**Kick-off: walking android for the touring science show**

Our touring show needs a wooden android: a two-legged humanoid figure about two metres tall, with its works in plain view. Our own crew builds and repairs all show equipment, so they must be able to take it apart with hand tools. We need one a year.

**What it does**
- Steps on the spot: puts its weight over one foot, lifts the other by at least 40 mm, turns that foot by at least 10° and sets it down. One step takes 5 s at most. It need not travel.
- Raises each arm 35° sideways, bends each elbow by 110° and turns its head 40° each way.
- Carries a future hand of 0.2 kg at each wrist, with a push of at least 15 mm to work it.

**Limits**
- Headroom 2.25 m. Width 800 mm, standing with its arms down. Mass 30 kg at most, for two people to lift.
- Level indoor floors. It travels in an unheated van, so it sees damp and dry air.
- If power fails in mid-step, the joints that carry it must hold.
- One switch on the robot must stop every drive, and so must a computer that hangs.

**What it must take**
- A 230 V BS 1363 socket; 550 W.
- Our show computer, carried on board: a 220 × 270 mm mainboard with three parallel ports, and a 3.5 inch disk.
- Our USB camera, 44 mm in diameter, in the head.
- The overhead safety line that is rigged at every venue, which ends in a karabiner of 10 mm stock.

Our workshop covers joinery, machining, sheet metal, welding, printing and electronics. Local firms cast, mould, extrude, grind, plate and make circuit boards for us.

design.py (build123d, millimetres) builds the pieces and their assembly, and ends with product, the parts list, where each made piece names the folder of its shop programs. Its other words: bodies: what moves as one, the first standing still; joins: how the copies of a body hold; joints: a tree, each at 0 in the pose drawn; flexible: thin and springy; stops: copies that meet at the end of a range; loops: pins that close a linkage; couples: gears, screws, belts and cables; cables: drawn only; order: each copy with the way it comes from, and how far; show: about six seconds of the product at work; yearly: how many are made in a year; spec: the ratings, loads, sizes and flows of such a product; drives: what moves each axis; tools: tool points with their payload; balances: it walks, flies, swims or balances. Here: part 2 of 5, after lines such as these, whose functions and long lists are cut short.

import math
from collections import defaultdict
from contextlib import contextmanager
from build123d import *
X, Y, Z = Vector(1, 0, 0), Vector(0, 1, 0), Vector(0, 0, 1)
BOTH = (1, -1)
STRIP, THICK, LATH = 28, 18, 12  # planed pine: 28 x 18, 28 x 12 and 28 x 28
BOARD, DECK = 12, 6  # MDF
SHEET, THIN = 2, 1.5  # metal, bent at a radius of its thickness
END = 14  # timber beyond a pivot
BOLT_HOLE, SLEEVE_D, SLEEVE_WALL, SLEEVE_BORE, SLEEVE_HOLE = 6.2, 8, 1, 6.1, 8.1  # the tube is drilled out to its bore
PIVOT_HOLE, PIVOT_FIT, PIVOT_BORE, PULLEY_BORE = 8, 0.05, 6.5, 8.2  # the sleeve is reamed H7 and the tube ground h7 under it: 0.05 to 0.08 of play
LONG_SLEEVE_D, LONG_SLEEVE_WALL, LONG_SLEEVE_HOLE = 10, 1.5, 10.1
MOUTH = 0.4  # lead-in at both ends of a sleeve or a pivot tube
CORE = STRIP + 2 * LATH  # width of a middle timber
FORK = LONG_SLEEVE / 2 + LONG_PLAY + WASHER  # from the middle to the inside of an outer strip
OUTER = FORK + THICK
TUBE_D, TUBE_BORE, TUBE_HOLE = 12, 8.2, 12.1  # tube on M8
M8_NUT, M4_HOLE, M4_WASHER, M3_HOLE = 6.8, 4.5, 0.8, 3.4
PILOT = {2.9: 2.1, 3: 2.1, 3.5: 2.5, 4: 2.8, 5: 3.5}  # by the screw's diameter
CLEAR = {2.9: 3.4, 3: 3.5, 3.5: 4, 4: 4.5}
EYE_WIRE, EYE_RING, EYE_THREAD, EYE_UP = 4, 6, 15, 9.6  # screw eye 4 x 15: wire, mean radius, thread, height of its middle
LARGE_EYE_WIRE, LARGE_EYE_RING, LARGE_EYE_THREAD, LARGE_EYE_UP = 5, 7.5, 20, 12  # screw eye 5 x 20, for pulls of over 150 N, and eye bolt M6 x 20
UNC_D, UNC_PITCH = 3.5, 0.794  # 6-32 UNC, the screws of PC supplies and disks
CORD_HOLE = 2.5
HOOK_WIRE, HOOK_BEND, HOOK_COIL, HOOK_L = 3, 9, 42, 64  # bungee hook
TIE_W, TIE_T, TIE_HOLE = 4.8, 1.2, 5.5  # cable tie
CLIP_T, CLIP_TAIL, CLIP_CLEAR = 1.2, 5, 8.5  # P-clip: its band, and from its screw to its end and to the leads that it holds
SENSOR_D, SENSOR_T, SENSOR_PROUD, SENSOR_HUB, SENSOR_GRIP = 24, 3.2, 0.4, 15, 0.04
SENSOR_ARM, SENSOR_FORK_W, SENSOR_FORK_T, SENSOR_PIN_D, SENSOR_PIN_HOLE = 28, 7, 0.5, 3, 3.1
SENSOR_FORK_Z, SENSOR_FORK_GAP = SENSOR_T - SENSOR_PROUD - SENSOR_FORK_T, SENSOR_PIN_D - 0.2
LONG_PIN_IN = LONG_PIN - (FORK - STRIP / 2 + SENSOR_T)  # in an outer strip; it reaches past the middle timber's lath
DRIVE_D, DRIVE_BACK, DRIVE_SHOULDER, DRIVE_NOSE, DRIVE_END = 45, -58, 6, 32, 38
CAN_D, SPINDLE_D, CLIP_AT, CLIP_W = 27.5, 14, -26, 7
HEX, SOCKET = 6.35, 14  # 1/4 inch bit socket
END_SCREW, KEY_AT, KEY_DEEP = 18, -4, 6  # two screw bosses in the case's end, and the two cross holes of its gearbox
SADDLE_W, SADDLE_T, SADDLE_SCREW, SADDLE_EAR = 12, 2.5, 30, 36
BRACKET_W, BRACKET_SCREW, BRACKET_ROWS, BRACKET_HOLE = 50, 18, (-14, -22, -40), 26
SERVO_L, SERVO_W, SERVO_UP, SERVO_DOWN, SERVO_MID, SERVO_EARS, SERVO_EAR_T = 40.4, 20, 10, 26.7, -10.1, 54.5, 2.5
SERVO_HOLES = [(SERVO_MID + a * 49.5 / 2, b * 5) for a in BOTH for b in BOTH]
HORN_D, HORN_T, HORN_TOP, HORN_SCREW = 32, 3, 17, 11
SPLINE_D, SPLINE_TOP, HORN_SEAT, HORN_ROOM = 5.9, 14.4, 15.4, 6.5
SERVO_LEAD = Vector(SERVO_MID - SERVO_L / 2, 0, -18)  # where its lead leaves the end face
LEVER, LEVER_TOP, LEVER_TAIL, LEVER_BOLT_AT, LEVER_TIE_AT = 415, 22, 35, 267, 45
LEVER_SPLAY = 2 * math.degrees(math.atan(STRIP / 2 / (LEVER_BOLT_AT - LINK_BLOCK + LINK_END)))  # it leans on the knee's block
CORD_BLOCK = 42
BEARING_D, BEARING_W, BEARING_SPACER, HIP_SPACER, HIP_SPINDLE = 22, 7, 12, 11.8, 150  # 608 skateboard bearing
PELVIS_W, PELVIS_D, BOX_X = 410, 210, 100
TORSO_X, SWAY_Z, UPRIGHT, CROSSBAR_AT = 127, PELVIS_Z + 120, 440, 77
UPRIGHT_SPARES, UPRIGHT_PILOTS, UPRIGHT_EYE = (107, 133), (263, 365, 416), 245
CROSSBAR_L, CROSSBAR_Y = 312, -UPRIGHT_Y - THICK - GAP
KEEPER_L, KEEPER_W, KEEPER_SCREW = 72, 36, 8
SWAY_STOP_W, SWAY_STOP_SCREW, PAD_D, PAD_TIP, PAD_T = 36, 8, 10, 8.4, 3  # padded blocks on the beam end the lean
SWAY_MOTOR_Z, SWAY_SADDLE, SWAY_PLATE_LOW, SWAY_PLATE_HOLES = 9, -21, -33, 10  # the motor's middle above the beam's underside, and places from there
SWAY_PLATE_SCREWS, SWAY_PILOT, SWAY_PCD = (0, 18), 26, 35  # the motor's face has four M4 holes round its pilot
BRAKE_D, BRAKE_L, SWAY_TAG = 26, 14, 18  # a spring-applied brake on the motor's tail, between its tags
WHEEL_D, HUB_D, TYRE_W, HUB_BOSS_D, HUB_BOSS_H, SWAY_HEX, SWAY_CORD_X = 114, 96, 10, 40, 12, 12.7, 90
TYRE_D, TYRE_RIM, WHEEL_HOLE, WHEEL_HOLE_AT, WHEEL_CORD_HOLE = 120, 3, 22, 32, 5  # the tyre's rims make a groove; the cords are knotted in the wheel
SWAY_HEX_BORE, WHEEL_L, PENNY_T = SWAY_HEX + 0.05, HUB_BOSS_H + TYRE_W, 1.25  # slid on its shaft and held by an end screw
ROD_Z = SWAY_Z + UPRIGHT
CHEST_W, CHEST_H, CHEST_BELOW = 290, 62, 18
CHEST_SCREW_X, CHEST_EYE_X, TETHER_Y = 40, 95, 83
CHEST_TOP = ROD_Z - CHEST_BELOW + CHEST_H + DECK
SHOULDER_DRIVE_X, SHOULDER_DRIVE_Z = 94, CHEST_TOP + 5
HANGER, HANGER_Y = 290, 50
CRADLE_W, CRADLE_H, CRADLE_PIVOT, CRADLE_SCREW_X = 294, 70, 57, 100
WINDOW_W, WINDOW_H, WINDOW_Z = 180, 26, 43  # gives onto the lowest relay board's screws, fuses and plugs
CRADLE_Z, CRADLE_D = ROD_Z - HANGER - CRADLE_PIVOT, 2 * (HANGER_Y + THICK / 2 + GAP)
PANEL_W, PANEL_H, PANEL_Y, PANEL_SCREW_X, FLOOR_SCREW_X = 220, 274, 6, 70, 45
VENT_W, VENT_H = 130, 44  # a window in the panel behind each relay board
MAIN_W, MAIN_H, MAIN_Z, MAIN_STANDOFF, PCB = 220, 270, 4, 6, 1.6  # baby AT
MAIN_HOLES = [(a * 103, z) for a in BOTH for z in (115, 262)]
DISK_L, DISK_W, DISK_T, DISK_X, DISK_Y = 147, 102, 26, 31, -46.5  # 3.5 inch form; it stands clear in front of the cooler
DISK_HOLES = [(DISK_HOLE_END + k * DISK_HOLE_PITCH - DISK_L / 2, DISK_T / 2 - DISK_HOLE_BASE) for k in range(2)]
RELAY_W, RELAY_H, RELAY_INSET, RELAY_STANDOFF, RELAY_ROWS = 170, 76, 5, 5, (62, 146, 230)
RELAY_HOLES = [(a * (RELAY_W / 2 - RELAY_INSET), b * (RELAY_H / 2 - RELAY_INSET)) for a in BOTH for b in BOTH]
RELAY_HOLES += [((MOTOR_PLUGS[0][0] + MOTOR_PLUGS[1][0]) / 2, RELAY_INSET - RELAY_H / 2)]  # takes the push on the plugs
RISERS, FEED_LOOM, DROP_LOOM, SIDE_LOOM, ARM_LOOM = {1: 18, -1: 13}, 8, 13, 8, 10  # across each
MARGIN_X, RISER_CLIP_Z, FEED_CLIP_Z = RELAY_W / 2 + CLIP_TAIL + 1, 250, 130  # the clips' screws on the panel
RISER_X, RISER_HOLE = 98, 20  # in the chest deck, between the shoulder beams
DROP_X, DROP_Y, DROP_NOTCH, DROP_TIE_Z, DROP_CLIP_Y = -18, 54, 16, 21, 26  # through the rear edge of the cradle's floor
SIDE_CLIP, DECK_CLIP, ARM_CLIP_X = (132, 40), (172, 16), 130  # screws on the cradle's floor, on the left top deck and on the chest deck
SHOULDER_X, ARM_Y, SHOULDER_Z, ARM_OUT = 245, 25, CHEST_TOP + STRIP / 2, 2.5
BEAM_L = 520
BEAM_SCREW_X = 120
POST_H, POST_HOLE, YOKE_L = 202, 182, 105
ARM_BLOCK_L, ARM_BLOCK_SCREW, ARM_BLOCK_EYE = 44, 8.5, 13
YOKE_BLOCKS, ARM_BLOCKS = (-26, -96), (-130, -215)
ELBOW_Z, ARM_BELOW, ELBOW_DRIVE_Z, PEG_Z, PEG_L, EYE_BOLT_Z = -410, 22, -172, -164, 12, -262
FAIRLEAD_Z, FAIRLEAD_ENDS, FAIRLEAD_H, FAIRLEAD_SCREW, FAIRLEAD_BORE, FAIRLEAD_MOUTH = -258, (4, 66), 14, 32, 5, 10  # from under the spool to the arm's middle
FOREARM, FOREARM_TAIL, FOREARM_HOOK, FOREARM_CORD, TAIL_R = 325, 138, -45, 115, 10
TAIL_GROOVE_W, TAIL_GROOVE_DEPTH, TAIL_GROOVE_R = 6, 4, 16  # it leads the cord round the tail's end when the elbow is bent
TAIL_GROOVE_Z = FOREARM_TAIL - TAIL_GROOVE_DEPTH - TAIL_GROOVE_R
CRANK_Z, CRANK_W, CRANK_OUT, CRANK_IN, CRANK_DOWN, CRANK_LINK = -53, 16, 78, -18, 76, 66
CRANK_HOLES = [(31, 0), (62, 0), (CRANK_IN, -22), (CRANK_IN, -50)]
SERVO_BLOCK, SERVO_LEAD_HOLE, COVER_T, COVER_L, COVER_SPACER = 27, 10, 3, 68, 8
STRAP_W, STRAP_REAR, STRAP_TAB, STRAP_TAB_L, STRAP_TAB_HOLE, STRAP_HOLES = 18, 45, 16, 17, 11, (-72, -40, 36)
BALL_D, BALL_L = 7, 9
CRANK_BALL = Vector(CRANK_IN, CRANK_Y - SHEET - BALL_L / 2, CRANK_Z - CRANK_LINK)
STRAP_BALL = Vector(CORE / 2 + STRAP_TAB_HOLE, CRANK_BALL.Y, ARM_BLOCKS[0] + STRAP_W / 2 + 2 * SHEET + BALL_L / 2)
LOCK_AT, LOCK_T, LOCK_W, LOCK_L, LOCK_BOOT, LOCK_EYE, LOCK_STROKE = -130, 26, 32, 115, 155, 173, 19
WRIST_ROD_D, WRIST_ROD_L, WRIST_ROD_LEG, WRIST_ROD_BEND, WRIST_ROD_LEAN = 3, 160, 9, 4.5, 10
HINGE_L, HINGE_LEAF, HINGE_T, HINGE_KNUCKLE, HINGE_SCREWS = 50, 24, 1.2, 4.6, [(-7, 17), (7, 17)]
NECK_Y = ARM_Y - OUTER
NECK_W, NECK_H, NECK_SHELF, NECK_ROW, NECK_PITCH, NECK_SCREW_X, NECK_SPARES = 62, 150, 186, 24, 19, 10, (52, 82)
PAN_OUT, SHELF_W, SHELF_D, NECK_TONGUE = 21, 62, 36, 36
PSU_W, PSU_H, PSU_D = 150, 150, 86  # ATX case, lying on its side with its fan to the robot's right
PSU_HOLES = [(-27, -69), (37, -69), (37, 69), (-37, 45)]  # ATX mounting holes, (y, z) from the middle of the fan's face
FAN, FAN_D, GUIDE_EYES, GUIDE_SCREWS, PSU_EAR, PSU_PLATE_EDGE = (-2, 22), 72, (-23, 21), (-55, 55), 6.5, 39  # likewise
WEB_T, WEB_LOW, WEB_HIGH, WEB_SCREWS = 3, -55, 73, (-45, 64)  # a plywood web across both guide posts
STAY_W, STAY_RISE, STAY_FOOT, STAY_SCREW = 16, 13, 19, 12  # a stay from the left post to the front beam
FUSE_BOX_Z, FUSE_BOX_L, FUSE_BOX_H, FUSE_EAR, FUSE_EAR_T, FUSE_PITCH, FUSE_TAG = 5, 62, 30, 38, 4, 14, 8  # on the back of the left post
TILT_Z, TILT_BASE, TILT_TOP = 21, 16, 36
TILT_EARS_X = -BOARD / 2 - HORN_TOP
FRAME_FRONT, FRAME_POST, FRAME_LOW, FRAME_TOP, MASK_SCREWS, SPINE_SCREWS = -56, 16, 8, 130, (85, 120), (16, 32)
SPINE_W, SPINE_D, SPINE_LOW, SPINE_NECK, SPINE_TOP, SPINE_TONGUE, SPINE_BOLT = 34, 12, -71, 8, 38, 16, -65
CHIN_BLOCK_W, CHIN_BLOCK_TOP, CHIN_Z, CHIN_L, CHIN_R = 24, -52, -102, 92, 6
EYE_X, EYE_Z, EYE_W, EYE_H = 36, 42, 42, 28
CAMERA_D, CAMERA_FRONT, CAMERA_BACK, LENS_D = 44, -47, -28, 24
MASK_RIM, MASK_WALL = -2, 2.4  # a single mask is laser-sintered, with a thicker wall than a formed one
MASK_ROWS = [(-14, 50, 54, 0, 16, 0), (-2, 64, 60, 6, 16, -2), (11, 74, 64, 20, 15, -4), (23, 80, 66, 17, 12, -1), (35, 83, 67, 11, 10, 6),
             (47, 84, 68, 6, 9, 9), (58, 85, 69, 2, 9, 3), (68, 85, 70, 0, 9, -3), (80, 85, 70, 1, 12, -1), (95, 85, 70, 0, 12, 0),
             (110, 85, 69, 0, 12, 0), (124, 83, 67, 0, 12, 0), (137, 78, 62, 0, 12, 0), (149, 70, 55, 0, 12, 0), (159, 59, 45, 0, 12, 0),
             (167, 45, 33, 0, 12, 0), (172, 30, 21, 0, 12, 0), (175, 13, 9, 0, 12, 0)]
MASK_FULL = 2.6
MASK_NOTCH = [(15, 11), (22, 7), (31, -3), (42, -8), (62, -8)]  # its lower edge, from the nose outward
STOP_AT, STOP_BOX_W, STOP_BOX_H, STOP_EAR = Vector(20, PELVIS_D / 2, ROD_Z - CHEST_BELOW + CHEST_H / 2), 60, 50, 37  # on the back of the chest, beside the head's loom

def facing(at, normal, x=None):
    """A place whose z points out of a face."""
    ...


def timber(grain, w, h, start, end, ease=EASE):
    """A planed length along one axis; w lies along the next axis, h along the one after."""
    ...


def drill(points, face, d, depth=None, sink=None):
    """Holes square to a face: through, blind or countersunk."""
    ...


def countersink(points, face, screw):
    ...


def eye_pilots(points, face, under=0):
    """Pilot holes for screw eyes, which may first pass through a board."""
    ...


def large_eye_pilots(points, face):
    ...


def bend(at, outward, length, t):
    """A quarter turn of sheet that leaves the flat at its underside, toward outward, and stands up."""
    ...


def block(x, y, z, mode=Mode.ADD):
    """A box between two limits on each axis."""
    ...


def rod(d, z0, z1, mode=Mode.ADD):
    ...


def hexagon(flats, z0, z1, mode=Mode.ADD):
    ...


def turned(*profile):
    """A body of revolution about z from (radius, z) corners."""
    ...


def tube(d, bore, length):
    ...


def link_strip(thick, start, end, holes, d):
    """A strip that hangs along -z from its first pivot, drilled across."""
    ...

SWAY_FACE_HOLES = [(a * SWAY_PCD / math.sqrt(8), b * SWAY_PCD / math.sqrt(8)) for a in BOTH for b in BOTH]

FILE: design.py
def make_sway_plate():
    """Hangs behind the sway beam, x up; the motor's face is screwed under its shelf, and a saddle steadies the motor's foot."""
    with BuildPart() as part:
        axis = SHEET + DRIVE_D / 2
        block((SWAY_PLATE_LOW, DRIVE_NOSE - SHEET), (-SADDLE_EAR, SADDLE_EAR), (0, SHEET))
        bend((DRIVE_NOSE - SHEET, 0, 0), X, 2 * SADDLE_EAR, SHEET)
        block((DRIVE_NOSE, DRIVE_NOSE + SHEET), (-SADDLE_EAR, SADDLE_EAR), (2 * SHEET, 2 * axis))
        drill([(0, 0, axis)], X, SWAY_PILOT + 0.3)
        drill([(0, y, axis + z) for y, z in SWAY_FACE_HOLES], X, M4_HOLE)
        drill([(x, s * SADDLE_SCREW) for x in SWAY_PLATE_SCREWS for s in BOTH], Z, CLEAR[3.5])
        drill([(SWAY_SADDLE, s * y) for y in (SADDLE_SCREW, SWAY_PLATE_HOLES) for s in BOTH], Z, M4_HOLE)
    return part.part


def make_sway_wheel():
    with BuildPart() as part:
        rod(HUB_BOSS_D, 0, HUB_BOSS_H)
        rod(HUB_D, HUB_BOSS_H, WHEEL_L)
        hexagon(SWAY_HEX_BORE, 0, WHEEL_L, Mode.SUBTRACT)
        with PolarLocations(WHEEL_HOLE_AT, 6):  # one of these holds the cords' knots
            Hole(WHEEL_HOLE / 2)
        drill([(-HUB_D / 2, 0, WHEEL_L - TYRE_W / 2)], -X, WHEEL_CORD_HOLE, HUB_D / 2 - WHEEL_HOLE_AT)
    return part.part


TYRE_BORE = HUB_D + 0.1  # bonded to the wheel


def make_sway_tyre():
    return tube(TYRE_D, TYRE_BORE, TYRE_RIM)


def make_sway_tyre_bed():
    """Lies between the two rims, open where the cords come out of the wheel."""
    with BuildPart() as part:
        with BuildSketch():
            Circle(WHEEL_D / 2)
            Circle(TYRE_BORE / 2, mode=Mode.SUBTRACT)
            Rectangle(WHEEL_D, WHEEL_CORD_HOLE, align=(Align.MAX, Align.CENTER), mode=Mode.SUBTRACT)
        extrude(amount=TYRE_W - 2 * TYRE_RIM)
    return part.part


# ================================================================ Torso

def make_upright():
    with BuildPart() as part:
        timber("Z", STRIP, THICK, -END, UPRIGHT + END)
        drill([(0, 0, z) for z in (0, CROSSBAR_AT, UPRIGHT)], Y, SLEEVE_HOLE)
        drill([(0, 0, z) for z in UPRIGHT_SPARES], Y, BOLT_HOLE)
        drill([(0, 0, z) for z in UPRIGHT_PILOTS], Y, PILOT[4])
        eye_pilots([(STRIP / 2, 0, UPRIGHT_EYE)], X)
    return part.part


def make_crossbar():
    with BuildPart() as part:
        timber("X", THICK, STRIP, -CROSSBAR_L / 2, CROSSBAR_L / 2)
        drill([(s * TORSO_X, 0, 0) for s in BOTH], Y, BOLT_HOLE)
        drill([(s * KEEPER_SCREW, 0, STRIP / 2) for s in BOTH], Z, PILOT[3], 15)
        drill([(s * SWAY_CORD_X, 0, 0) for s in BOTH], Z, CORD_HOLE)
    return part.part


def make_wheel_keeper():
    with BuildPart() as part:
        timber("X", KEEPER_W, LATH, -KEEPER_L / 2, KEEPER_L / 2)
        countersink([(s * KEEPER_SCREW, (THICK - KEEPER_W) / 2, LATH / 2) for s in BOTH], Z, 3)
    return part.part


def make_hanger():
    with BuildPart() as part:
        timber("Z", STRIP, THICK, -HANGER - END, END)
        drill([(0, 0, z) for z in (0, -HANGER)], Y, SLEEVE_HOLE)
    return part.part


CHEST_SCREWS = [a * SHOULDER_DRIVE_X + b * BRACKET_SCREW for a in BOTH for b in BOTH]
CHEST_SCREW_Z, CHEST_PILOT_Z = [SHOULDER_DRIVE_Z + row for row in BRACKET_ROWS[1:]]
BATTEN_Y, CHEST_BATTEN_Z = PELVIS_D / 2 - BOARD - STRIP / 2, CHEST_TOP - DECK - THICK / 2
BEAM_Y = [ARM_Y + s * (FORK + THICK / 2) for s in BOTH]
GUIDE_X, GUIDE_Y, PSU_Y = (PSU_W - STRIP) / 2, ARM_Y + OUTER + THICK / 2, NECK_Y + PSU_D / 2


def make_chest_board():
    """Lies flat, its inner face up; y from the rods."""
    with BuildPart() as part:
        block((-CHEST_W / 2, CHEST_W / 2), (-CHEST_BELOW, CHEST_H - CHEST_BELOW), (0, BOARD))
        drill([(s * TORSO_X, 0) for s in BOTH], Z, BOLT_HOLE)
        drill([(x, CHEST_SCREW_Z - ROD_Z) for x in CHEST_SCREWS], Z, CLEAR[3.5])
        drill([(x, CHEST_PILOT_Z - ROD_Z) for x in CHEST_SCREWS], Z, PILOT[3.5])
        drill([(STOP_AT.X + s * STOP_EAR, STOP_AT.Z - ROD_Z) for s in BOTH], Z, PILOT[3.5])  # for the stop button, on the rear board
    return part.part


def make_chest_batten():
    with BuildPart() as part:
        timber("X", STRIP, THICK, -CHEST_W / 2, CHEST_W / 2)
        drill([(x, -STRIP / 2, CHEST_SCREW_Z - CHEST_BATTEN_Z) for x in CHEST_SCREWS], -Y, PILOT[3.5], 15)
        drill([(s * CHEST_SCREW_X, 0, 0) for s in BOTH], Z, PILOT[4])
        drill([(s * ARM_CLIP_X, 0, 0) for s in BOTH], Z, PILOT[3.5])
        drill([(0, BATTEN_Y - TETHER_Y, 0)], Z, BOLT_HOLE)
        eye_pilots([(s * CHEST_EYE_X, 0, -THICK / 2) for s in BOTH], -Z)
    return part.part


DECK_BATTEN_SCREWS = [(a * CHEST_SCREW_X, b * BATTEN_Y) for a in BOTH for b in BOTH]
DECK_BEAM_SCREWS = [(s * BEAM_SCREW_X, y) for s in BOTH for y in BEAM_Y]


def make_chest_deck():
    with BuildPart() as part:
        block((-CHEST_W / 2, CHEST_W / 2), (-PELVIS_D / 2, PELVIS_D / 2), (0, DECK))
        countersink([(*p, DECK) for p in DECK_BATTEN_SCREWS], Z, 4)
        countersink(DECK_BEAM_SCREWS, -Z, 4)
        drill([(0, TETHER_Y)], Z, BOLT_HOLE)
        drill([(s * RISER_X, ARM_Y) for s in BOTH], Z, RISER_HOLE)
        drill([(s * ARM_CLIP_X, BATTEN_Y) for s in BOTH], Z, CLEAR[3.5])
    return part.part


def make_shoulder_beam():
    with BuildPart() as part:
        timber("X", THICK, STRIP, -BEAM_L / 2, BEAM_L / 2)
        drill([(s * SHOULDER_X, 0, 0) for s in BOTH], Y, PIVOT_HOLE)
        drill([(s * BEAM_SCREW_X, 0, -STRIP / 2) for s in BOTH], -Z, PILOT[4], 21)
        drill([(x, -THICK / 2, 0) for x in (NECK_SCREW_X, -NECK_SCREW_X)], -Y, PILOT[3.5], 15)
        drill([(s * GUIDE_X, THICK / 2, 0) for s in BOTH], Y, PILOT[4], 13)
        drill([(s * (SHOULDER_X - SENSOR_ARM), THICK / 2, 0) for s in BOTH], Y, SENSOR_PIN_HOLE, LONG_PIN_IN)
        drill([(PSU_W / 2 + STAY_SCREW, 0, STRIP / 2)], Z, PILOT[3.5], 16)
    return part.part


def make_guide_post():
    """Stands behind the supply and guides a shoulder cord; z from the middle of the supply. The right one also holds the supply, the left one the fuse box"""
    with BuildPart() as part:
        timber("Z", STRIP, THICK, -PSU_H / 2 - STRIP, PSU_H / 2)
        countersink([(0, THICK / 2, -(PSU_H + STRIP) / 2)], Y, 4)
        drill([(0, 0, z) for z in GUIDE_EYES], X, PILOT[EYE_WIRE])
        drill([(0, 0, z) for z in GUIDE_SCREWS], X, PILOT[3.5])
        drill([(0, -THICK / 2, z) for z in WEB_SCREWS], -Y, PILOT[2.9], 11)
        drill([(0, THICK / 2, FUSE_BOX_Z + s * FUSE_EAR) for s in BOTH], Y, PILOT[3.5], 15)
    return part.part


WEB_HOLES = [(s * GUIDE_X, z) for s in BOTH for z in WEB_SCREWS]


def make_post_web():
    """Makes one frame of the two guide posts, so that a cord's pull outward, 150 N at most, only shears their feet, by 0.2 N a mm2"""
    with BuildPart() as part:
        block((-PSU_W / 2, PSU_W / 2), (WEB_LOW, WEB_HIGH), (0, WEB_T))
        drill(WEB_HOLES, Z, CLEAR[2.9])
    return part.part


def make_post_stay():
    """Lies flat, x rearward and y up from the middle of the supply. It props the left post against the cord's pull forward with 120 N, and buckles at 370"""
    with BuildPart() as part:
        foot, floor = BEAM_Y[1] - PSU_Y, -PSU_H / 2
        low, high = Vector(foot, floor + STAY_RISE), Vector(GUIDE_Y - PSU_Y, GUIDE_SCREWS[1])
        with BuildSketch():
            SlotCenterPoint((low + high) / 2, high, STAY_W)
            with Locations(low):
                Rectangle(STAY_W, STAY_RISE - 2 * THIN, align=(Align.CENTER, Align.MAX))
        extrude(amount=THIN)
        bend((foot, floor + 2 * THIN, 0), -Y, STAY_W, THIN)
        block((foot - STAY_W / 2, foot + STAY_W / 2), (floor, floor + THIN), (2 * THIN, STAY_FOOT))
        drill([high], Z, CLEAR[3.5])
        drill([(foot, floor, STAY_SCREW)], Y, CLEAR[3.5], 2 * THIN)
    return part.part


def make_supply_plate():
    """Lies flat, x rearward and y up from the middle of the supply; takes three of its ATX holes and clears its fan and inlet."""
    with BuildPart() as part:
        (front, low), _, (rear, high) = PSU_HOLES[:3]
        post, edge = GUIDE_Y - PSU_Y, PSU_H / 2
        with BuildSketch() as outline:
            Polygon((front - PSU_EAR, -edge), (post + THICK / 2, -edge), (post + THICK / 2, edge), (rear - PSU_EAR, edge), (rear - PSU_EAR, high - PSU_EAR),
                    (PSU_PLATE_EDGE, high - PSU_EAR), (PSU_PLATE_EDGE, low + PSU_EAR), (front - PSU_EAR, low + PSU_EAR), align=None)
            fillet(outline.vertices(), 2)
        extrude(amount=THIN)
        drill(PSU_HOLES[:3] + [(post, z) for z in GUIDE_SCREWS], Z, CLEAR[3.5])
        drill([(post, z) for z in GUIDE_EYES], Z, 2 * EYE_WIRE)
    return part.part


def cradle_board():
    block((-CRADLE_W / 2, CRADLE_W / 2), (0, CRADLE_H), (0, DECK))
    drill([(s * TORSO_X, CRADLE_PIVOT) for s in BOTH], Z, BOLT_HOLE)
    countersink([(s * CRADLE_SCREW_X, LATH / 2, DECK) for s in BOTH], Z, 3)


def make_front_cradle_board():
    with BuildPart() as part:
        cradle_board()
    return part.part


def make_rear_cradle_board():
    with BuildPart() as part:
        cradle_board()
        drill([(0, LATH / 2)], Z, PILOT[EYE_WIRE])
        drill([(s * DROP_NOTCH / 2 - DROP_X, DROP_TIE_Z) for s in BOTH], Z, TIE_HOLE)
        with BuildSketch():
            with Locations((0, WINDOW_Z)):
                RectangleRounded(WINDOW_W, WINDOW_H, 5)
        extrude(amount=DECK, mode=Mode.SUBTRACT)
    return part.part


PANEL_CLEAT_Y = PANEL_Y + BOARD + STRIP / 2
DISK_SCREWS = [(DISK_X + x, DISK_Y + y) for x, y in DISK_HOLES]


def make_cradle_floor():
    with BuildPart() as part:
        timber("X", CRADLE_D, LATH, -CRADLE_W / 2, CRADLE_W / 2)
        for s in BOTH:
            drill([(a * CRADLE_SCREW_X, s * CRADLE_D / 2, 0) for a in BOTH], Y * s, PILOT[3], 21)
        eye_pilots([(0, CRADLE_D / 2, 0)], Y, DECK)
        countersink([(s * FLOOR_SCREW_X, PANEL_CLEAT_Y, -LATH / 2) for s in BOTH], -Z, 4)
        countersink([(*p, -LATH / 2) for p in DISK_SCREWS], -Z, UNC_D)
        drill([(DROP_X, DROP_Y)], Z, DROP_NOTCH)
        drill([SIDE_CLIP], Z, PILOT[3.5])
    return part.part


def make_panel_cleat():
    with BuildPart() as part:
        timber("X", STRIP, THICK, -PANEL_W / 2, PANEL_W / 2)
        drill([(s * FLOOR_SCREW_X, 0, 0) for s in BOTH], Z, PILOT[4])
        drill([(s * PANEL_SCREW_X, -STRIP / 2, 0) for s in BOTH], -Y, PILOT[4], 20)
    return part.part


PANEL_CLIPS = [(s, RISER_CLIP_Z, d) for s, d in RISERS.items()] + [(1, FEED_CLIP_Z, FEED_LOOM)]


def make_computer_panel():
    """Lies flat, its front up."""
    with BuildPart() as part:
        block((-PANEL_W / 2, PANEL_W / 2), (0, PANEL_H), (-BOARD, 0))
        countersink([(s * PANEL_SCREW_X, THICK / 2) for s in BOTH], Z, 4)
        drill([(x, MAIN_Z + z) for x, z in MAIN_HOLES], Z, PILOT[2.9])
        drill([(-x, row + z) for row in RELAY_ROWS for x, z in RELAY_HOLES], Z, PILOT[2.9])
        drill([(s * MARGIN_X, z) for s, z, _ in PANEL_CLIPS], Z, PILOT[3.5])
        with BuildSketch():
            with Locations(*[(0, row) for row in RELAY_ROWS]):
                RectangleRounded(VENT_W, VENT_H, 8)
        extrude(amount=-BOARD, mode=Mode.SUBTRACT)
    return part.part


def make_relay_board():
    with BuildPart() as part:
        with BuildSketch():
            Rectangle(RELAY_W, RELAY_H)
            with Locations(*RELAY_HOLES):
                Circle(1.6, mode=Mode.SUBTRACT)
        extrude(amount=PCB)
    return part.part


# ================================================================ Arms

YOKE_SCREWS = [(s * ARM_BLOCK_SCREW, z) for s in BOTH for z in YOKE_BLOCKS]


def yoke_lath(top):
    timber("Z", STRIP, LATH, -YOKE_L, top)
    drill([(0, 0, 0)], Y, LONG_SLEEVE_HOLE)
    countersink([(x, LATH / 2, z) for x, z in YOKE_SCREWS], Y, 3)


def make_shoulder_post():
    with BuildPart() as part:
        yoke_lath(POST_H)
        drill([(0, 0, POST_HOLE)], Y, 5)
    return part.part


def make_yoke_lath():
    with BuildPart() as part:
        yoke_lath(END)
        drill([(y, 0, CRANK_Z + x) for x, y in SERVO_HOLES], Y, PILOT[3])
    return part.part


def make_arm_block():
    with BuildPart() as part:
        timber("X", STRIP, THICK, -ARM_BLOCK_L / 2, ARM_BLOCK_L / 2)
        Hole(TUBE_HOLE / 2)
        drill([(s * ARM_BLOCK_SCREW, 0, 0) for s in BOTH], Y, PILOT[3])
        eye_pilots([(ARM_BLOCK_EYE, 0, -THICK / 2)], -Z)
    return part.part


SERVO_BLOCK_AT = SERVO_L / 2 + 0.3 + LATH / 2  # from the middle of the case


def make_servo_block():
    with BuildPart() as part:
        timber("Y", LATH, STRIP, 0, SERVO_BLOCK)
        drill([(y, 0, x - SERVO_MID - SERVO_BLOCK_AT) for x, y in SERVO_HOLES[:2]], -Y, CLEAR[3])
        drill([(0, -SERVO_LEAD.Z, 0)], Z, SERVO_LEAD_HOLE)  # passes the servo's plug, and then holds its grommet
    return part.part


def make_servo_cover():
    with BuildPart() as part:
        block((SERVO_MID - COVER_L / 2, SERVO_MID + COVER_L / 2), (-STRIP / 2, STRIP / 2), (0, COVER_T))
        Hole(7.5)
        countersink([(*p, COVER_T) for p in SERVO_HOLES], Z, 3)
    return part.part


def make_bell_crank():
    with BuildPart() as part:
        with BuildSketch() as plate:
            with Locations((CRANK_IN - CRANK_W / 2, CRANK_W / 2)):
                Rectangle(CRANK_OUT - CRANK_IN + CRANK_W / 2, CRANK_W, align=(Align.MIN, Align.MAX))
                Rectangle(CRANK_W, CRANK_DOWN + CRANK_W / 2, align=(Align.MIN, Align.MAX))
            fillet(plate.vertices(), 1.5)
        extrude(amount=SHEET / 2, both=True)
        drill(CRANK_HOLES, Z, 5)
        Hole(HORN_ROOM / 2)
        drill([(s * HORN_SCREW, 0) for s in BOTH] + [(CRANK_IN, -CRANK_LINK)], Z, M3_HOLE)
    return part.part


def arm_strap(hand):
    """Lies flat on the lath; y is up, and the tab at its front end carries the link."""
    with BuildPart() as part:
        tab = hand * STRAP_BALL.Y
        block((hand * STRAP_REAR, tab - hand * STRAP_TAB / 2), (-STRAP_W / 2, STRAP_W / 2), (0, SHEET))
        bend((tab, STRAP_W / 2, 0), Y, STRAP_TAB, SHEET)
        block((tab - STRAP_TAB / 2, tab + STRAP_TAB / 2), (STRAP_W / 2 + SHEET, STRAP_W / 2 + 2 * SHEET), (2 * SHEET, STRAP_TAB_L))
        drill([(s * ARM_BLOCK_SCREW, 0) for s in BOTH], Z, CLEAR[2.9])
        drill([(hand * y, 0) for y in STRAP_HOLES], Z, 5)
        drill([(tab, 0, STRAP_TAB_HOLE)], Y, M3_HOLE)
    return part.part


def make_left_arm_strap():
    return arm_strap(1)


def make_right_arm_strap():
    return arm_strap(-1)


LATH_SCREWS = [(ELBOW_DRIVE_Z, SADDLE_SCREW), (ELBOW_DRIVE_Z, BRACKET_SCREW), (FAIRLEAD_Z, FAIRLEAD_SCREW)]

def make_upper_arm_lath():
    with BuildPart() as part:
        timber("Z", LATH, STRIP, ELBOW_Z - ARM_BELOW, ARM_BLOCKS[0] + THICK / 2)
        drill([(0, 0, ELBOW_Z)], X, BOLT_HOLE)
        drill([(0, 0, ELBOW_Z + SENSOR_ARM)], X, SENSOR_PIN_HOLE)
        drill([(0, s * ARM_BLOCK_SCREW, z) for s in BOTH for z in ARM_BLOCKS], X, CLEAR[2.9])
        drill([(0, STRIP / 2, z + s * pitch) for z, pitch in LATH_SCREWS for s in BOTH], Y, PILOT[3.5], 22)
        drill([(0, 0, z) for z in (PEG_Z, EYE_BOLT_Z)], X, BOLT_HOLE)
    return part.part


def make_elbow_fairlead():
    """Lies flat, x outward from the arm's middle and y up from its bore; its stem is screwed to the back of the outer lath."""
    with BuildPart() as part:
        (inner, outer), lath = FAIRLEAD_ENDS, (STRIP + LATH) / 2
        with BuildSketch() as outline:
            with Locations(((inner + outer) / 2, 0)):
                Rectangle(outer - inner, FAIRLEAD_H)
            with Locations((lath, 0)):
                RectangleRounded(LATH, 2 * FAIRLEAD_SCREW + FAIRLEAD_H, 2)
            fillet([v for v in outline.vertices() if inner < v.X < outer and abs(v.Y) < FAIRLEAD_H], 4)
        extrude(amount=BOARD / 2, both=True)
        drill([(lath, s * FAIRLEAD_SCREW) for s in BOTH], Z, CLEAR[3.5])
        for x, face in ((inner, -X), (outer, X)):
            drill([(x, 0, 0)], face, FAIRLEAD_BORE, sink=FAIRLEAD_MOUTH)
    return part.part


def make_forearm():
    with BuildPart() as part:
        link_strip(THICK, FOREARM_TAIL, FOREARM, (0,), SLEEVE_HOLE)
        with BuildSketch(Plane.YZ):
            with Locations((0, FOREARM_TAIL)):
                RectangleRounded(STRIP, FOREARM_TAIL + FOREARM + 2 * TAIL_R, TAIL_R, align=(Align.CENTER, Align.MAX))
        extrude(amount=THICK, both=True, mode=Mode.INTERSECT)
        with BuildSketch(Plane.YZ):
            with Locations((0, TAIL_GROOVE_Z)):
                Rectangle(2 * TAIL_GROOVE_R, STRIP, align=(Align.CENTER, Align.MIN))
                Circle(TAIL_GROOVE_R, mode=Mode.SUBTRACT)
        extrude(amount=TAIL_GROOVE_W / 2, both=True, mode=Mode.SUBTRACT)
        eye_pilots([(0, -STRIP / 2, FOREARM_HOOK)], -Y)
        large_eye_pilots([(0, STRIP / 2, FOREARM_CORD)], Y)
        drill([(0, y, z - FOREARM - HINGE_KNUCKLE / 2) for y, z in HINGE_SCREWS], X, PILOT[2.9])
    return part.part


def make_wrist_rod():
    """The short leg lies along y in the plunger's eye, the long one hangs down."""
    with BuildPart() as part:
        with BuildLine() as path:
            FilletPolyline((0, WRIST_ROD_LEG, 0), (0, -WRIST_ROD_LEG, 0), (0, -WRIST_ROD_LEG, -WRIST_ROD_L), radius=WRIST_ROD_BEND)
        with BuildSketch(Plane.XZ.offset(-WRIST_ROD_LEG)):
            Circle(WRIST_ROD_D / 2)
        sweep(path=path.wire())
    return part.part


# ================================================================ Neck and head

def servo_window(at, normal, along):
    with Locations(facing(at, normal, along) * Pos(SERVO_MID, 0)):
        Box(SERVO_L + 0.5, SERVO_W + 0.5, 4 * SHEET, mode=Mode.SUBTRACT)
    with Locations(*[facing(at, normal, along) * Pos(*p) for p in SERVO_HOLES]):
        Hole(M3_HOLE / 2, 2 * SHEET)


def make_neck_plate():
    """Lies flat, y up from the chest deck; the shelf for the pan servo stands forward from a narrow tongue."""
    with BuildPart() as part:
        block((-NECK_W / 2, NECK_W / 2), (0, NECK_H), (0, SHEET))
        block((-SERVO_MID - NECK_TONGUE / 2, -SERVO_MID + NECK_TONGUE / 2), (NECK_H, NECK_SHELF - 2 * SHEET), (0, SHEET))
        bend((-SERVO_MID, NECK_SHELF - 2 * SHEET, 0), Y, NECK_TONGUE, SHEET)
        block((-SERVO_MID - SHELF_W / 2, -SERVO_MID + SHELF_W / 2), (NECK_SHELF - SHEET, NECK_SHELF), (2 * SHEET, SHELF_D))
        servo_window((0, NECK_SHELF, PAN_OUT), Y, -X)
        drill([(s * NECK_ROW, 8 + k * NECK_PITCH) for s in BOTH for k in range(8)] + [(0, y) for y in NECK_SPARES], Z, 4)
        drill([(s * NECK_SCREW_X, STRIP / 2) for s in BOTH], Z, CLEAR[3.5])
    return part.part


def make_tilt_bracket():
    with BuildPart() as part:
        block((TILT_EARS_X + SHEET, TILT_BASE), (-TILT_BASE, TILT_BASE), (0, SHEET))
        bend((TILT_EARS_X + SHEET, 0, 0), -X, 2 * TILT_BASE, SHEET)
        block((TILT_EARS_X - SHEET, TILT_EARS_X), (-SERVO_MID - SHELF_W / 2, -SERVO_MID + SHELF_W / 2), (2 * SHEET, TILT_TOP))
        servo_window((TILT_EARS_X, 0, TILT_Z), X, -Y)
        drill([(s * HORN_SCREW, 0) for s in BOTH], Z, M3_HOLE)
        drill([(0, 0)], Z, HORN_ROOM)
    return part.part


CAMERA_Y = (CAMERA_FRONT + CAMERA_BACK) / 2


def make_head_frame():
    """Lies flat: x runs rearward, y up."""
    with BuildPart() as part:
        back, high = HORN_D / 2, TILT_Z + HORN_D / 2
        with BuildSketch() as outline:
            Polygon((FRAME_FRONT, FRAME_LOW), (back, FRAME_LOW), (back, high), (-back, high), (FRAME_FRONT + FRAME_POST, EYE_Z + 20),
                    (FRAME_FRONT + FRAME_POST, FRAME_TOP), (FRAME_FRONT, FRAME_TOP), align=None)
            fillet([v for v in outline.vertices() if high - 1 < v.Y < FRAME_TOP - 1], 6)
        extrude(amount=BOARD / 2, both=True)
        drill([(s * HORN_SCREW, TILT_Z) for s in BOTH], Z, M3_HOLE)
        drill([(0, TILT_Z)], Z, HORN_ROOM)
        drill([(CAMERA_Y, EYE_Z)], Z, M4_HOLE)
        drill([(FRAME_FRONT, z, 0) for z in MASK_SCREWS], -X, CLEAR[2.9])
        drill([(FRAME_FRONT, z, 0) for z in SPINE_SCREWS], -X, PILOT[2.9], 13)
    return part.part


def make_head_spine():
    """A slotted channel, its web flat and y up."""
    with BuildPart() as part:
        block((-SPINE_W / 2 + 2 * THIN, SPINE_W / 2 - 2 * THIN), (SPINE_LOW, SPINE_NECK), (0, THIN))
        block((-SPINE_TONGUE / 2, SPINE_TONGUE / 2), (SPINE_NECK, SPINE_TOP), (0, THIN))
        for s in BOTH:
            bend((s * (SPINE_W / 2 - 2 * THIN), (SPINE_LOW + SPINE_NECK) / 2, 0), X * s, SPINE_NECK - SPINE_LOW, THIN)
            block((s * SPINE_W / 2, s * (SPINE_W / 2 - THIN)), (SPINE_LOW, SPINE_NECK), (2 * THIN, SPINE_D))
        with BuildSketch():
            with Locations((0, -14), (0, -40)):
                SlotOverall(20, 5, rotation=90)
        extrude(amount=THIN, mode=Mode.SUBTRACT)
        drill([(0, y) for y in (*SPINE_SCREWS, SPINE_BOLT)], Z, CLEAR[2.9])
    return part.part


def make_chin_block():
    with BuildPart() as part:
        timber("Z", CHIN_BLOCK_W, LATH, CHIN_Z - STRIP / 2, CHIN_BLOCK_TOP)
        drill([(0, 0, SPINE_BOLT)], Y, PILOT[2.9])
        countersink([(0, LATH / 2, CHIN_Z)], Y, 3)
    return part.part


def make_chin_bar():
    with BuildPart() as part:
        timber("X", THICK, STRIP, -CHIN_L / 2, CHIN_L / 2, CHIN_R)
        drill([(0, THICK / 2, 0)], Y, PILOT[3], 14)
    return part.part


def mask_section(row, wall):
    """One level of the face, closed behind the rim; with a wall, of the room inside."""
    z, half, deep, nose, nose_w, socket = row
    crown = wall * max(0, (z - 130) / 45)  # the room ends a wall below the top
    points = []
    for k in range(-16, 17):
        turn = math.pi / 2 * (0.45 * k / 16 + 0.55 * math.copysign((k / 16) ** 2, k))
        reach = (abs(math.sin(turn) / (half - wall)) ** MASK_FULL + abs(math.cos(turn) / (deep - wall)) ** MASK_FULL) ** (-1 / MASK_FULL)
        x, y = reach * math.sin(turn), reach * math.cos(turn)
        relief = nose * math.exp(-(x / (nose_w - wall / 2)) ** 2) - socket * math.exp(-((abs(x) - EYE_X + 4) / 20) ** 2)
        points.append(Vector(x, MASK_RIM + wall / 4 - y * (1 + wall / 4 / deep) - relief * y / deep, z - crown))
    front = Edge.make_spline(points, parameters=list(range(len(points))))
    return Wire([front, Edge.make_line(points[-1], points[0])])


def make_mask():
    with BuildPart() as part:
        add(Solid.make_loft([mask_section(row, 0) for row in MASK_ROWS]))
        add(Solid.make_loft([mask_section(row, MASK_WALL) for row in MASK_ROWS]), mode=Mode.SUBTRACT)
        with BuildSketch(Plane.XZ.offset(-10)):
            with BuildLine():
                low, (out, rim) = MASK_ROWS[0][0] - 10, MASK_NOTCH[-1]
                for s in BOTH:
                    Spline(*[(s * x, z) for x, z in MASK_NOTCH])
                Line((-MASK_NOTCH[0][0], MASK_NOTCH[0][1]), MASK_NOTCH[0])
                Polyline((out, rim), (out + 10, low), (-out - 10, low), (-out, rim))
            make_face()
            with BuildSketch(mode=Mode.PRIVATE) as eye:
                RectangleRounded(EYE_W, EYE_H, 7)
                with Locations((0, EYE_H / 4)):
                    Ellipse(EYE_W / 2 + 1, 0.75 * EYE_H - 1, mode=Mode.INTERSECT)
            with Locations((EYE_X, EYE_Z), (-EYE_X, EYE_Z)):
                add(eye.sketch)
        extrude(amount=120, mode=Mode.SUBTRACT)
        for z in MASK_SCREWS:  # bosses behind the forehead
            deep = min(MASK_ROWS, key=lambda row: abs(row[0] - z))[2]
            with Locations(facing((0, FRAME_FRONT, z), -Y)):
                Cylinder(4.5, deep - MASK_RIM + FRAME_FRONT - 1, align=(Align.CENTER, Align.CENTER, Align.MIN))
            drill([(0, FRAME_FRONT, z)], Y, 2.3, 10)
    return part.part


# ================================================================ Bought parts

def cross_recess(top, span, depth):
    for size in ((span, span / 5), (span / 5, span)):
        with Locations((0, 0, top)):
            Box(*size, 2 * depth, mode=Mode.SUBTRACT)


def make_roofing_bolt(length):
    with BuildPart() as part:
        turned((0, -length), (2.4, -length), (3, 0.6 - length), (3, 0), (7, 0), (7, 0.8), (5.5, 2.3), (3, 3.3), (0, 3.6))
        cross_recess(3.6, 9, 2)
    return part.part


def make_wood_screw(d, length):
    with BuildPart() as part:
        turned((0, -length), (0.15, -length), (d / 2, 1.2 * d - length), (d / 2, -d / 2), (d, 0), (0, 0))
        cross_recess(0, d, d / 3)
    return part.part


def make_pan_screw(d, length, point=False):
    with BuildPart() as part:
        head, high = {2.9: (5.5, 2.4), 3: (5.6, 2.4), 3.5: (6.6, 2.9), 4: (8, 3.1)}[d]
        tip = (0.1 * d, 0.8 * d) if point else (0.38 * d, 0.12 * d)
        turned((0, -length), (tip[0], -length), (d / 2, tip[1] - length), (d / 2, 0), (head / 2, 0), (head / 2, 0.45 * high), (0.32 * head, high), (0, high))
        cross_recess(high, head / 2, high / 2)
    return part.part


def make_countersunk_bolt(d, length):
    with BuildPart() as part:
        turned((0, -length), (d / 2, -length), (d / 2, -0.62 * d), (1.12 * d, 0), (0, 0))
        hexagon(2 * d / 3, -0.4 * d, 0, Mode.SUBTRACT)
    return part.part


def make_hip_spindle():
    """A cap screw of class 12.9; its plain shank runs through the hip box and the lower bearing."""
    with BuildPart() as part:
        rod(8, -HIP_SPINDLE, 0)
        rod(13, 0, 8)
        hexagon(6, 3.6, 8, Mode.SUBTRACT)
    return part.part


def make_hexagon_bolt(length):
    """M6, of class 8.8."""
    with BuildPart() as part:
        turned((0, -length), (2.4, -length), (3, 0.6 - length), (3, 0), (0, 0))
        hexagon(10, 0, 4)
    return part.part


def make_tether_ring():
    """A ring nut M6 to DIN 582."""
    with BuildPart() as part:
        rod(20, 0, 8.5)
        with Locations(facing((0, 0, 18), Y)):
            Torus(14, 4)
        rod(6, 0, 12, Mode.SUBTRACT)
    return part.part


def make_pin(d, length):
    with BuildPart() as part:
        rod(d, 0, length)
        chamfer(part.edges().filter_by(GeomType.CIRCLE), d / 10)
    return part.part


def make_sensor_case():
    with BuildPart() as part:
        rod(SENSOR_D, SENSOR_PROUD, SENSOR_FORK_Z)
        Hole(SENSOR_HUB / 2 + 0.05)
        rod(SENSOR_HUB + 3.1, SENSOR_T / 2 - 0.5, SENSOR_T / 2 + 0.5, Mode.SUBTRACT)
    return part.part


def make_sensor_fork():
    """Lies on the case, and points along x; the pin spreads its prongs, which grip it with 11 N and leave no play."""
    with BuildPart() as part:
        with BuildSketch(Plane.XY.offset(SENSOR_FORK_Z)) as outline:
            Circle(SENSOR_D / 2)
            Rectangle(SENSOR_ARM + 2 * SENSOR_PIN_D, SENSOR_FORK_W, align=(Align.MIN, Align.CENTER))
            with Locations((SENSOR_ARM, 0)):
                SlotOverall(SENSOR_D, SENSOR_FORK_GAP, mode=Mode.SUBTRACT)
            chamfer([v for v in outline.vertices().group_by(Axis.X)[-1] if abs(v.Y) < SENSOR_PIN_D / 2], 1.2)
        extrude(amount=SENSOR_FORK_T)
        Hole(SENSOR_HUB / 2 + 1)
    return part.part


def make_sensor_hub(bore):
    with BuildPart() as part:
        rod(SENSOR_HUB, 0, SENSOR_T)
        rod(SENSOR_HUB + 3, SENSOR_T / 2 - 0.4, SENSOR_T / 2 + 0.4)
        for z, face in ((0, -Z), (SENSOR_T, Z)):
            drill([(0, 0, z)], face, bore - SENSOR_GRIP, sink=bore + MOUTH)
    return part.part


def make_stop_pad():
    with BuildPart() as part:
        turned((0, -PAD_T), (PAD_TIP / 2, -PAD_T), (PAD_D / 2, 0), (0, 0))
    return part.part


def make_supply_screw():
    return make_pan_screw(UNC_D, 6.4)


def make_disk_screw():
    with BuildPart() as part:
        turned((0, -16), (UNC_D / 2, -16), (UNC_D / 2, -UNC_D / 2), (UNC_D, 0), (0, 0))
        hexagon(2, -1.4, 0, Mode.SUBTRACT)
    return part.part


def make_threaded_rod(d, length):
    with BuildPart() as part:
        rod(d, -length, 0)
        chamfer(part.edges().filter_by(GeomType.CIRCLE), d / 10)
    return part.part


def make_nut(d, flats, high, collar=0):
    with BuildPart() as part:
        hexagon(flats, 0, high)
        if collar:
            turned((0, high), (0.47 * flats, high), (0.4 * flats, collar), (0, collar))
        Hole(d / 2)
    return part.part


def make_washer(bore, d, t):
    return tube(d, bore, t)


def make_penny_washer():
    return make_washer(4.3, 20, PENNY_T)


def make_bearing_inner_ring():
    return tube(12.5, 8, BEARING_W)


def make_bearing_outer_ring():
    return tube(BEARING_D, 12.6, BEARING_W)


def screw_eye(wire, ring, thread, up):
    with BuildPart() as part:
        r, neck = wire / 2, 0.45 * wire
        turned((0, -thread), (0.15, -thread), (r, 1.2 * wire - thread), (r, 0), (neck, 0.5), (neck, up - ring), (0, up - ring))
        with Locations(facing((0, 0, up), Y)):
            Torus(ring, r)
    return part.part


def make_screw_eye():
    return screw_eye(EYE_WIRE, EYE_RING, EYE_THREAD, EYE_UP)


def make_large_screw_eye():
    return screw_eye(LARGE_EYE_WIRE, LARGE_EYE_RING, LARGE_EYE_THREAD, LARGE_EYE_UP)


def make_eye_bolt():
    with BuildPart() as part:
        rod(6, -LARGE_EYE_THREAD, 0)
        turned((0, 0), (6, 0), (6, 1.5), (LARGE_EYE_WIRE / 2 - 0.2, LARGE_EYE_UP - LARGE_EYE_RING), (0, LARGE_EYE_UP - LARGE_EYE_RING))
        with Locations(facing((0, 0, LARGE_EYE_UP), Y)):
            Torus(LARGE_EYE_RING, LARGE_EYE_WIRE / 2)
    return part.part


def make_push_on_fix():
    with BuildPart() as part:
        turned((WRIST_ROD_D / 2, 1), (3.5, 0), (4.9, 0), (4.9, 0.3), (3.6, 0.3), (WRIST_ROD_D / 2, 1.3))
    return part.part


def make_clip(d):
    """A P-clip; its screw is at the origin, and the leads run along y."""
    with BuildPart() as part:
        with BuildSketch(Plane.XZ):
            with Locations((-CLIP_TAIL, 0)):
                Rectangle(CLIP_TAIL + CLIP_CLEAR + d / 2, 2 * CLIP_T, align=Align.MIN)
            with Locations((CLIP_CLEAR + d / 2, d / 2 + CLIP_T)):
                Circle(d / 2 + CLIP_T)
                Circle(d / 2, mode=Mode.SUBTRACT)
        extrude(amount=CLIP_TAIL, both=True)
        Hole(CLEAR[3.5] / 2)
    return part.part


def make_bungee_hook():
    """Hangs by its origin; the bungee leaves its coil along z."""
    with BuildPart() as part:
        with BuildLine(Plane.XZ) as path:
            Line((-HOOK_BEND, 2.2 * HOOK_BEND), (-HOOK_BEND, HOOK_BEND))
            ThreePointArc((-HOOK_BEND, HOOK_BEND), (0, 0), (HOOK_BEND, HOOK_BEND))
            FilletPolyline((HOOK_BEND, HOOK_BEND), (HOOK_BEND, 2.4 * HOOK_BEND), (4, HOOK_COIL + 2), radius=10)
        with BuildSketch(Plane((-HOOK_BEND, 0, 2.2 * HOOK_BEND))):
            Circle(HOOK_WIRE / 2)
        sweep(path=path.wire())
        turns = [(7.5 - 0.25 * k - k % 2, HOOK_COIL + k * (HOOK_L - HOOK_COIL) / 10) for k in range(11)]
        turned((0, HOOK_COIL), *turns, (0, HOOK_L))
    return part.part


def cable_tie(corners, head):
    with BuildPart() as part:
        with BuildSketch():
            Polygon(*corners, align=None)
            offset(amount=TIE_T)
            Polygon(*corners, align=None, mode=Mode.SUBTRACT)
        extrude(amount=TIE_W / 2, both=True)
        with Locations(head):
            Box(7, 5, 7.5)
    return part.part


LEVER_REACH = (LEVER_BOLT_AT - LEVER_TIE_AT + TIE_W / 2) * math.tan(math.radians(LEVER_SPLAY)) + STRIP / 2 / math.cos(math.radians(LEVER_SPLAY))


def make_lever_tie():
    half = [(THICK / 2, -LEVER_REACH), (CORE / 2, -STRIP / 2), (CORE / 2, STRIP / 2)]
    return cable_tie(half + [(-x, y) for x, y in half[::-1]], (0, -LEVER_REACH - 3))


def make_wrist_tie():
    half = [(-THICK / 2, -STRIP / 2), (THICK / 2, -LOCK_W / 2), (THICK / 2 + LOCK_T, -LOCK_W / 2)]
    return cable_tie(half + [(x, -y) for x, y in half[::-1]], Location((-THICK / 2 - 3, 0), 90))


def make_loom_tie():
    """Goes through the rear cradle board, whose inner face is y = 0, and round the loom in front of it."""
    half = [(DROP_LOOM / 4, -DROP_LOOM - 0.5), (DROP_NOTCH / 2 - TIE_T / 2, -DROP_LOOM * 0.75), (DROP_NOTCH / 2 - TIE_T / 2, DECK)]
    return cable_tie(half + [(-x, y) for x, y in half[::-1]], Location((-DROP_NOTCH / 2 - 2.5, -DROP_LOOM / 2), 90))


def make_cord_block():
    """A small nylon pulley block on a strop that straddles the knee lever; it points along y."""
    with BuildPart() as part:
        for s in BOTH:
            with BuildSketch(Plane.YZ.offset(s * (THICK + THIN) / 2)):
                Circle(6)
                Rectangle(CORD_BLOCK - 18, 4, align=(Align.MIN, Align.CENTER))
                Circle(BOLT_HOLE / 2, mode=Mode.SUBTRACT)
            extrude(amount=THIN / 2, both=True)
        block((-THICK / 2 - THIN, THICK / 2 + THIN), (CORD_BLOCK - 21, CORD_BLOCK - 18), (-2, 2))
        with BuildSketch(Plane.XY):
            with Locations((0, CORD_BLOCK)):
                Ellipse(11, 20)
        extrude(amount=5, both=True)
        block((-12, 12), (CORD_BLOCK - 11, CORD_BLOCK + 21), (-2, 2), Mode.SUBTRACT)
        with Locations((0, CORD_BLOCK, 0)):
            Cylinder(7, 6)
    return part.part


def make_drive_case():
    """The shell of a cordless screwdriver with its handle sawn off, round motor, planetary gears and spindle lock."""
    with BuildPart() as part:
        r = DRIVE_D / 2
        with BuildSketch(Plane.XZ):
            with BuildLine():
                Polyline((r, DRIVE_SHOULDER), (r, CLIP_AT + CLIP_W / 2), (r - 0.8, CLIP_AT + CLIP_W / 2), (r - 0.8, CLIP_AT - CLIP_W / 2), (r, CLIP_AT - CLIP_W / 2),
                         (r, DRIVE_BACK + 1.5), (r - 1.5, DRIVE_BACK), (0, DRIVE_BACK), (0, DRIVE_NOSE), (10, DRIVE_NOSE))
                ThreePointArc((10, DRIVE_NOSE), (18.5, DRIVE_SHOULDER + 14), (r, DRIVE_SHOULDER))
            make_face()
        revolve(axis=Axis.Z)
        rod(CAN_D, DRIVE_BACK, DRIVE_BACK + 38, Mode.SUBTRACT)
        rod(SPINDLE_D + 0.1, DRIVE_NOSE - 20, DRIVE_NOSE, Mode.SUBTRACT)
        rod(SPINDLE_D + 3.1, DRIVE_NOSE - 20, DRIVE_NOSE - 16, Mode.SUBTRACT)
        for s in BOTH:
            drill([(0, s * END_SCREW, DRIVE_BACK)], -Z, PILOT[2.9], 14)
            drill([(s * r, 0, KEY_AT)], X * s, PILOT[3.5], KEY_DEEP)
    return part.part


def make_drive_motor():
    with BuildPart() as part:
        rod(CAN_D, DRIVE_BACK + 1, DRIVE_BACK + 38)
        rod(9, DRIVE_BACK - 1, DRIVE_BACK + 1)
        with Locations((0, 0, DRIVE_BACK + 1)):
            with PolarLocations(9, 4, 45):
                Hole(1.6, 2)
            with PolarLocations(10, 2):
                Box(0.6, 3, 8)  # solder tags
    return part.part


def make_drive_spindle():
    with BuildPart() as part:
        rod(SPINDLE_D, DRIVE_NOSE - 19.9, DRIVE_END)
        rod(SPINDLE_D + 3, DRIVE_NOSE - 19.9, DRIVE_NOSE - 16.1)
        hexagon(HEX, DRIVE_END - SOCKET, DRIVE_END, Mode.SUBTRACT)
    return part.part


def make_sway_motor_case():
    with BuildPart() as part:
        rod(DRIVE_D, DRIVE_BACK, DRIVE_NOSE)
        chamfer(part.edges().filter_by(GeomType.CIRCLE), 2)
        drill([(*p, DRIVE_NOSE) for p in SWAY_FACE_HOLES], Z, 4, 10)
        rod(SWAY_PILOT, DRIVE_NOSE, DRIVE_NOSE + 2)
        with Locations((0, 0, DRIVE_BACK)):
            with PolarLocations(SWAY_TAG, 2):
                Box(0.6, 3, 6)  # solder tags
        rod(16.1, DRIVE_NOSE - 20, DRIVE_END, Mode.SUBTRACT)
        rod(19.1, DRIVE_NOSE - 20, DRIVE_NOSE - 16, Mode.SUBTRACT)
    return part.part


def make_sway_brake():
    """Its spring holds the motor's shaft with 0.06 N m until its coil is fed: 30 N m at the wheel, where the torso's weight needs 6."""
    with BuildPart() as part:
        rod(BRAKE_D, DRIVE_BACK - BRAKE_L, DRIVE_BACK)
        chamfer(part.edges().filter_by(GeomType.CIRCLE).sort_by(Axis.Z)[0], 1)
    return part.part


SWAY_SHAFT_END, SWAY_SHAFT_THREAD = DRIVE_END + WHEEL_L + 0.5, 12


def make_sway_motor_shaft():
    with BuildPart() as part:
        rod(19, DRIVE_NOSE - 19.9, DRIVE_NOSE - 16.1)
        rod(16, DRIVE_NOSE - 19.9, DRIVE_END + 1)
        hexagon(SWAY_HEX, DRIVE_END + 1, SWAY_SHAFT_END)  # 1/2 inch hexagon
        rod(4, SWAY_SHAFT_END - SWAY_SHAFT_THREAD, SWAY_SHAFT_END, Mode.SUBTRACT)
    return part.part


def make_hose_clip():
    with BuildPart() as part:
        rod(DRIVE_D - 0.2, -CLIP_W / 2, CLIP_W / 2)
        with Locations(facing((-DRIVE_D / 2 - 2, 0, 0), Y)):
            Cylinder(CLIP_W / 2 - 0.3, 14)
        rod(DRIVE_D - 1.6, -CLIP_W, CLIP_W, Mode.SUBTRACT)
        block((-DRIVE_D, 0), (7.5, 8), (-CLIP_W, CLIP_W), Mode.SUBTRACT)  # where the band enters the worm
    return part.part


def make_saddle_clip():
    """As screwed down; free, it stands 1 mm short of the face, so that it squeezes the drive."""
    with BuildPart() as part:
        with BuildSketch(Plane.YZ):
            for r, mode in ((DRIVE_D / 2 + SADDLE_T, Mode.ADD), (DRIVE_D / 2, Mode.SUBTRACT)):
                if mode == Mode.SUBTRACT:
                    Rectangle(2 * SADDLE_EAR, SADDLE_T, align=(Align.CENTER, Align.MIN))
                with Locations((0, DRIVE_D / 2)):
                    Circle(r, mode=mode)
                Rectangle(2 * r, DRIVE_D / 2, align=(Align.CENTER, Align.MIN), mode=mode)
            Rectangle(2 * SADDLE_EAR, 5, align=(Align.CENTER, Align.MAX), mode=Mode.SUBTRACT)
        extrude(amount=SADDLE_W / 2, both=True)
        drill([(0, s * SADDLE_SCREW) for s in BOTH], Z, M4_HOLE)
    return part.part


def make_servo_case():
    with BuildPart() as part:
        with BuildSketch(Plane.XY.offset(-SERVO_DOWN)):
            with Locations((SERVO_MID, 0)):
                RectangleRounded(SERVO_L, SERVO_W, 1)
        extrude(amount=SERVO_DOWN + SERVO_UP)
        with BuildSketch():
            with Locations((SERVO_MID, 0)):
                RectangleRounded(SERVO_EARS, SERVO_W, 1.6)
        extrude(amount=SERVO_EAR_T)
        rod(13, SERVO_UP, SERVO_UP + 1.6)
        drill(SERVO_HOLES, Z, 3.2)
        rod(6, SERVO_UP - 6, SERVO_UP + 2, Mode.SUBTRACT)
        rod(9.1, SERVO_UP - 6, SERVO_UP - 3, Mode.SUBTRACT)
    return part.part


def make_servo_output():
    with BuildPart() as part:
        rod(9, SERVO_UP - 5.9, SERVO_UP - 3.1)
        rod(SPLINE_D, SERVO_UP - 3.1, SPLINE_TOP)  # 25 tooth spline
        drill([(0, 0, SPLINE_TOP)], Z, 3, 7)
    return part.part


HORN_HOLES = [(s * HORN_SCREW, 0) for s in BOTH] + [(0, s * HORN_SCREW) for s in BOTH]


def make_servo_horn():
    with BuildPart() as part:
        rod(9, SERVO_UP + 2, HORN_TOP - HORN_T)
        rod(HORN_D, HORN_TOP - HORN_T, HORN_TOP)
        rod(SPLINE_D, SERVO_UP, SPLINE_TOP, Mode.SUBTRACT)
        rod(6, HORN_SEAT, HORN_TOP, Mode.SUBTRACT)
        Hole(1.6)
        drill(HORN_HOLES, Z, 3)
    return part.part


def make_link_ball():
    with BuildPart() as part:
        Sphere(BALL_D / 2)
        rod(4.2, -BALL_L / 2, BALL_L / 2)
        Hole(1.5)
    return part.part


LINK_L = (STRAP_BALL - CRANK_BALL).length


def make_ball_link():
    with BuildPart() as part:
        with Locations(facing((LINK_L / 2, 0, 0), X)):
            Cylinder(1.4, LINK_L)
        for at, axis in (((0, 0, 0), Y), ((LINK_L, 0, 0), Z)):
            with Locations(facing(at, axis)):
                Cylinder(5, 3)
                Sphere(BALL_D / 2 + 0.03, mode=Mode.SUBTRACT)
    return part.part


def make_lock_actuator_case():
    """Hangs along -z, the motor's housing to the rear."""
    with BuildPart() as part:
        timber("Z", LOCK_T, LOCK_W, -LOCK_L, 0, 2)
        with BuildSketch(Plane.XZ.offset(-LOCK_W / 2 + 1)):
            with Locations((0, -56)):
                RectangleRounded(LOCK_T - 2, 52, 8)
        extrude(amount=-29)
        for s in BOTH:
            with Locations(facing((s * LOCK_T / 2, 0, -44), X * s, Y)):  # between its ribs
                with GridLocations(7, 0, 4, 1):
                    Box(4.5, 80, 2.4, mode=Mode.SUBTRACT)
            drill([(s * (LOCK_T / 2 - 1), LOCK_W / 2 + 14, z) for z in (-40, -72)], X * s, 5, 2)  # the housing's screws
        folds = [(11.5 - 0.25 * k - 1.5 * (k % 2), -LOCK_L - k * (LOCK_BOOT - LOCK_L) / 10) for k in range(11)]
        turned((0, -LOCK_L), *folds, (0, -LOCK_BOOT))
        rod(8.2, -LOCK_BOOT, -70, Mode.SUBTRACT)
        block((-6, 6), (-6, 6), (-70, -76 - LOCK_STROKE), Mode.SUBTRACT)
    return part.part


def make_lock_actuator_plunger():
    with BuildPart() as part:
        rod(8, -LOCK_EYE + 6, -76)
        block((-5.9, 5.9), (-5.9, 5.9), (-70, -76))
        with Locations(facing((0, 0, -LOCK_EYE), Y)):
            Cylinder(7, 8)
            Hole(WRIST_ROD_D / 2 - 0.04)
    return part.part
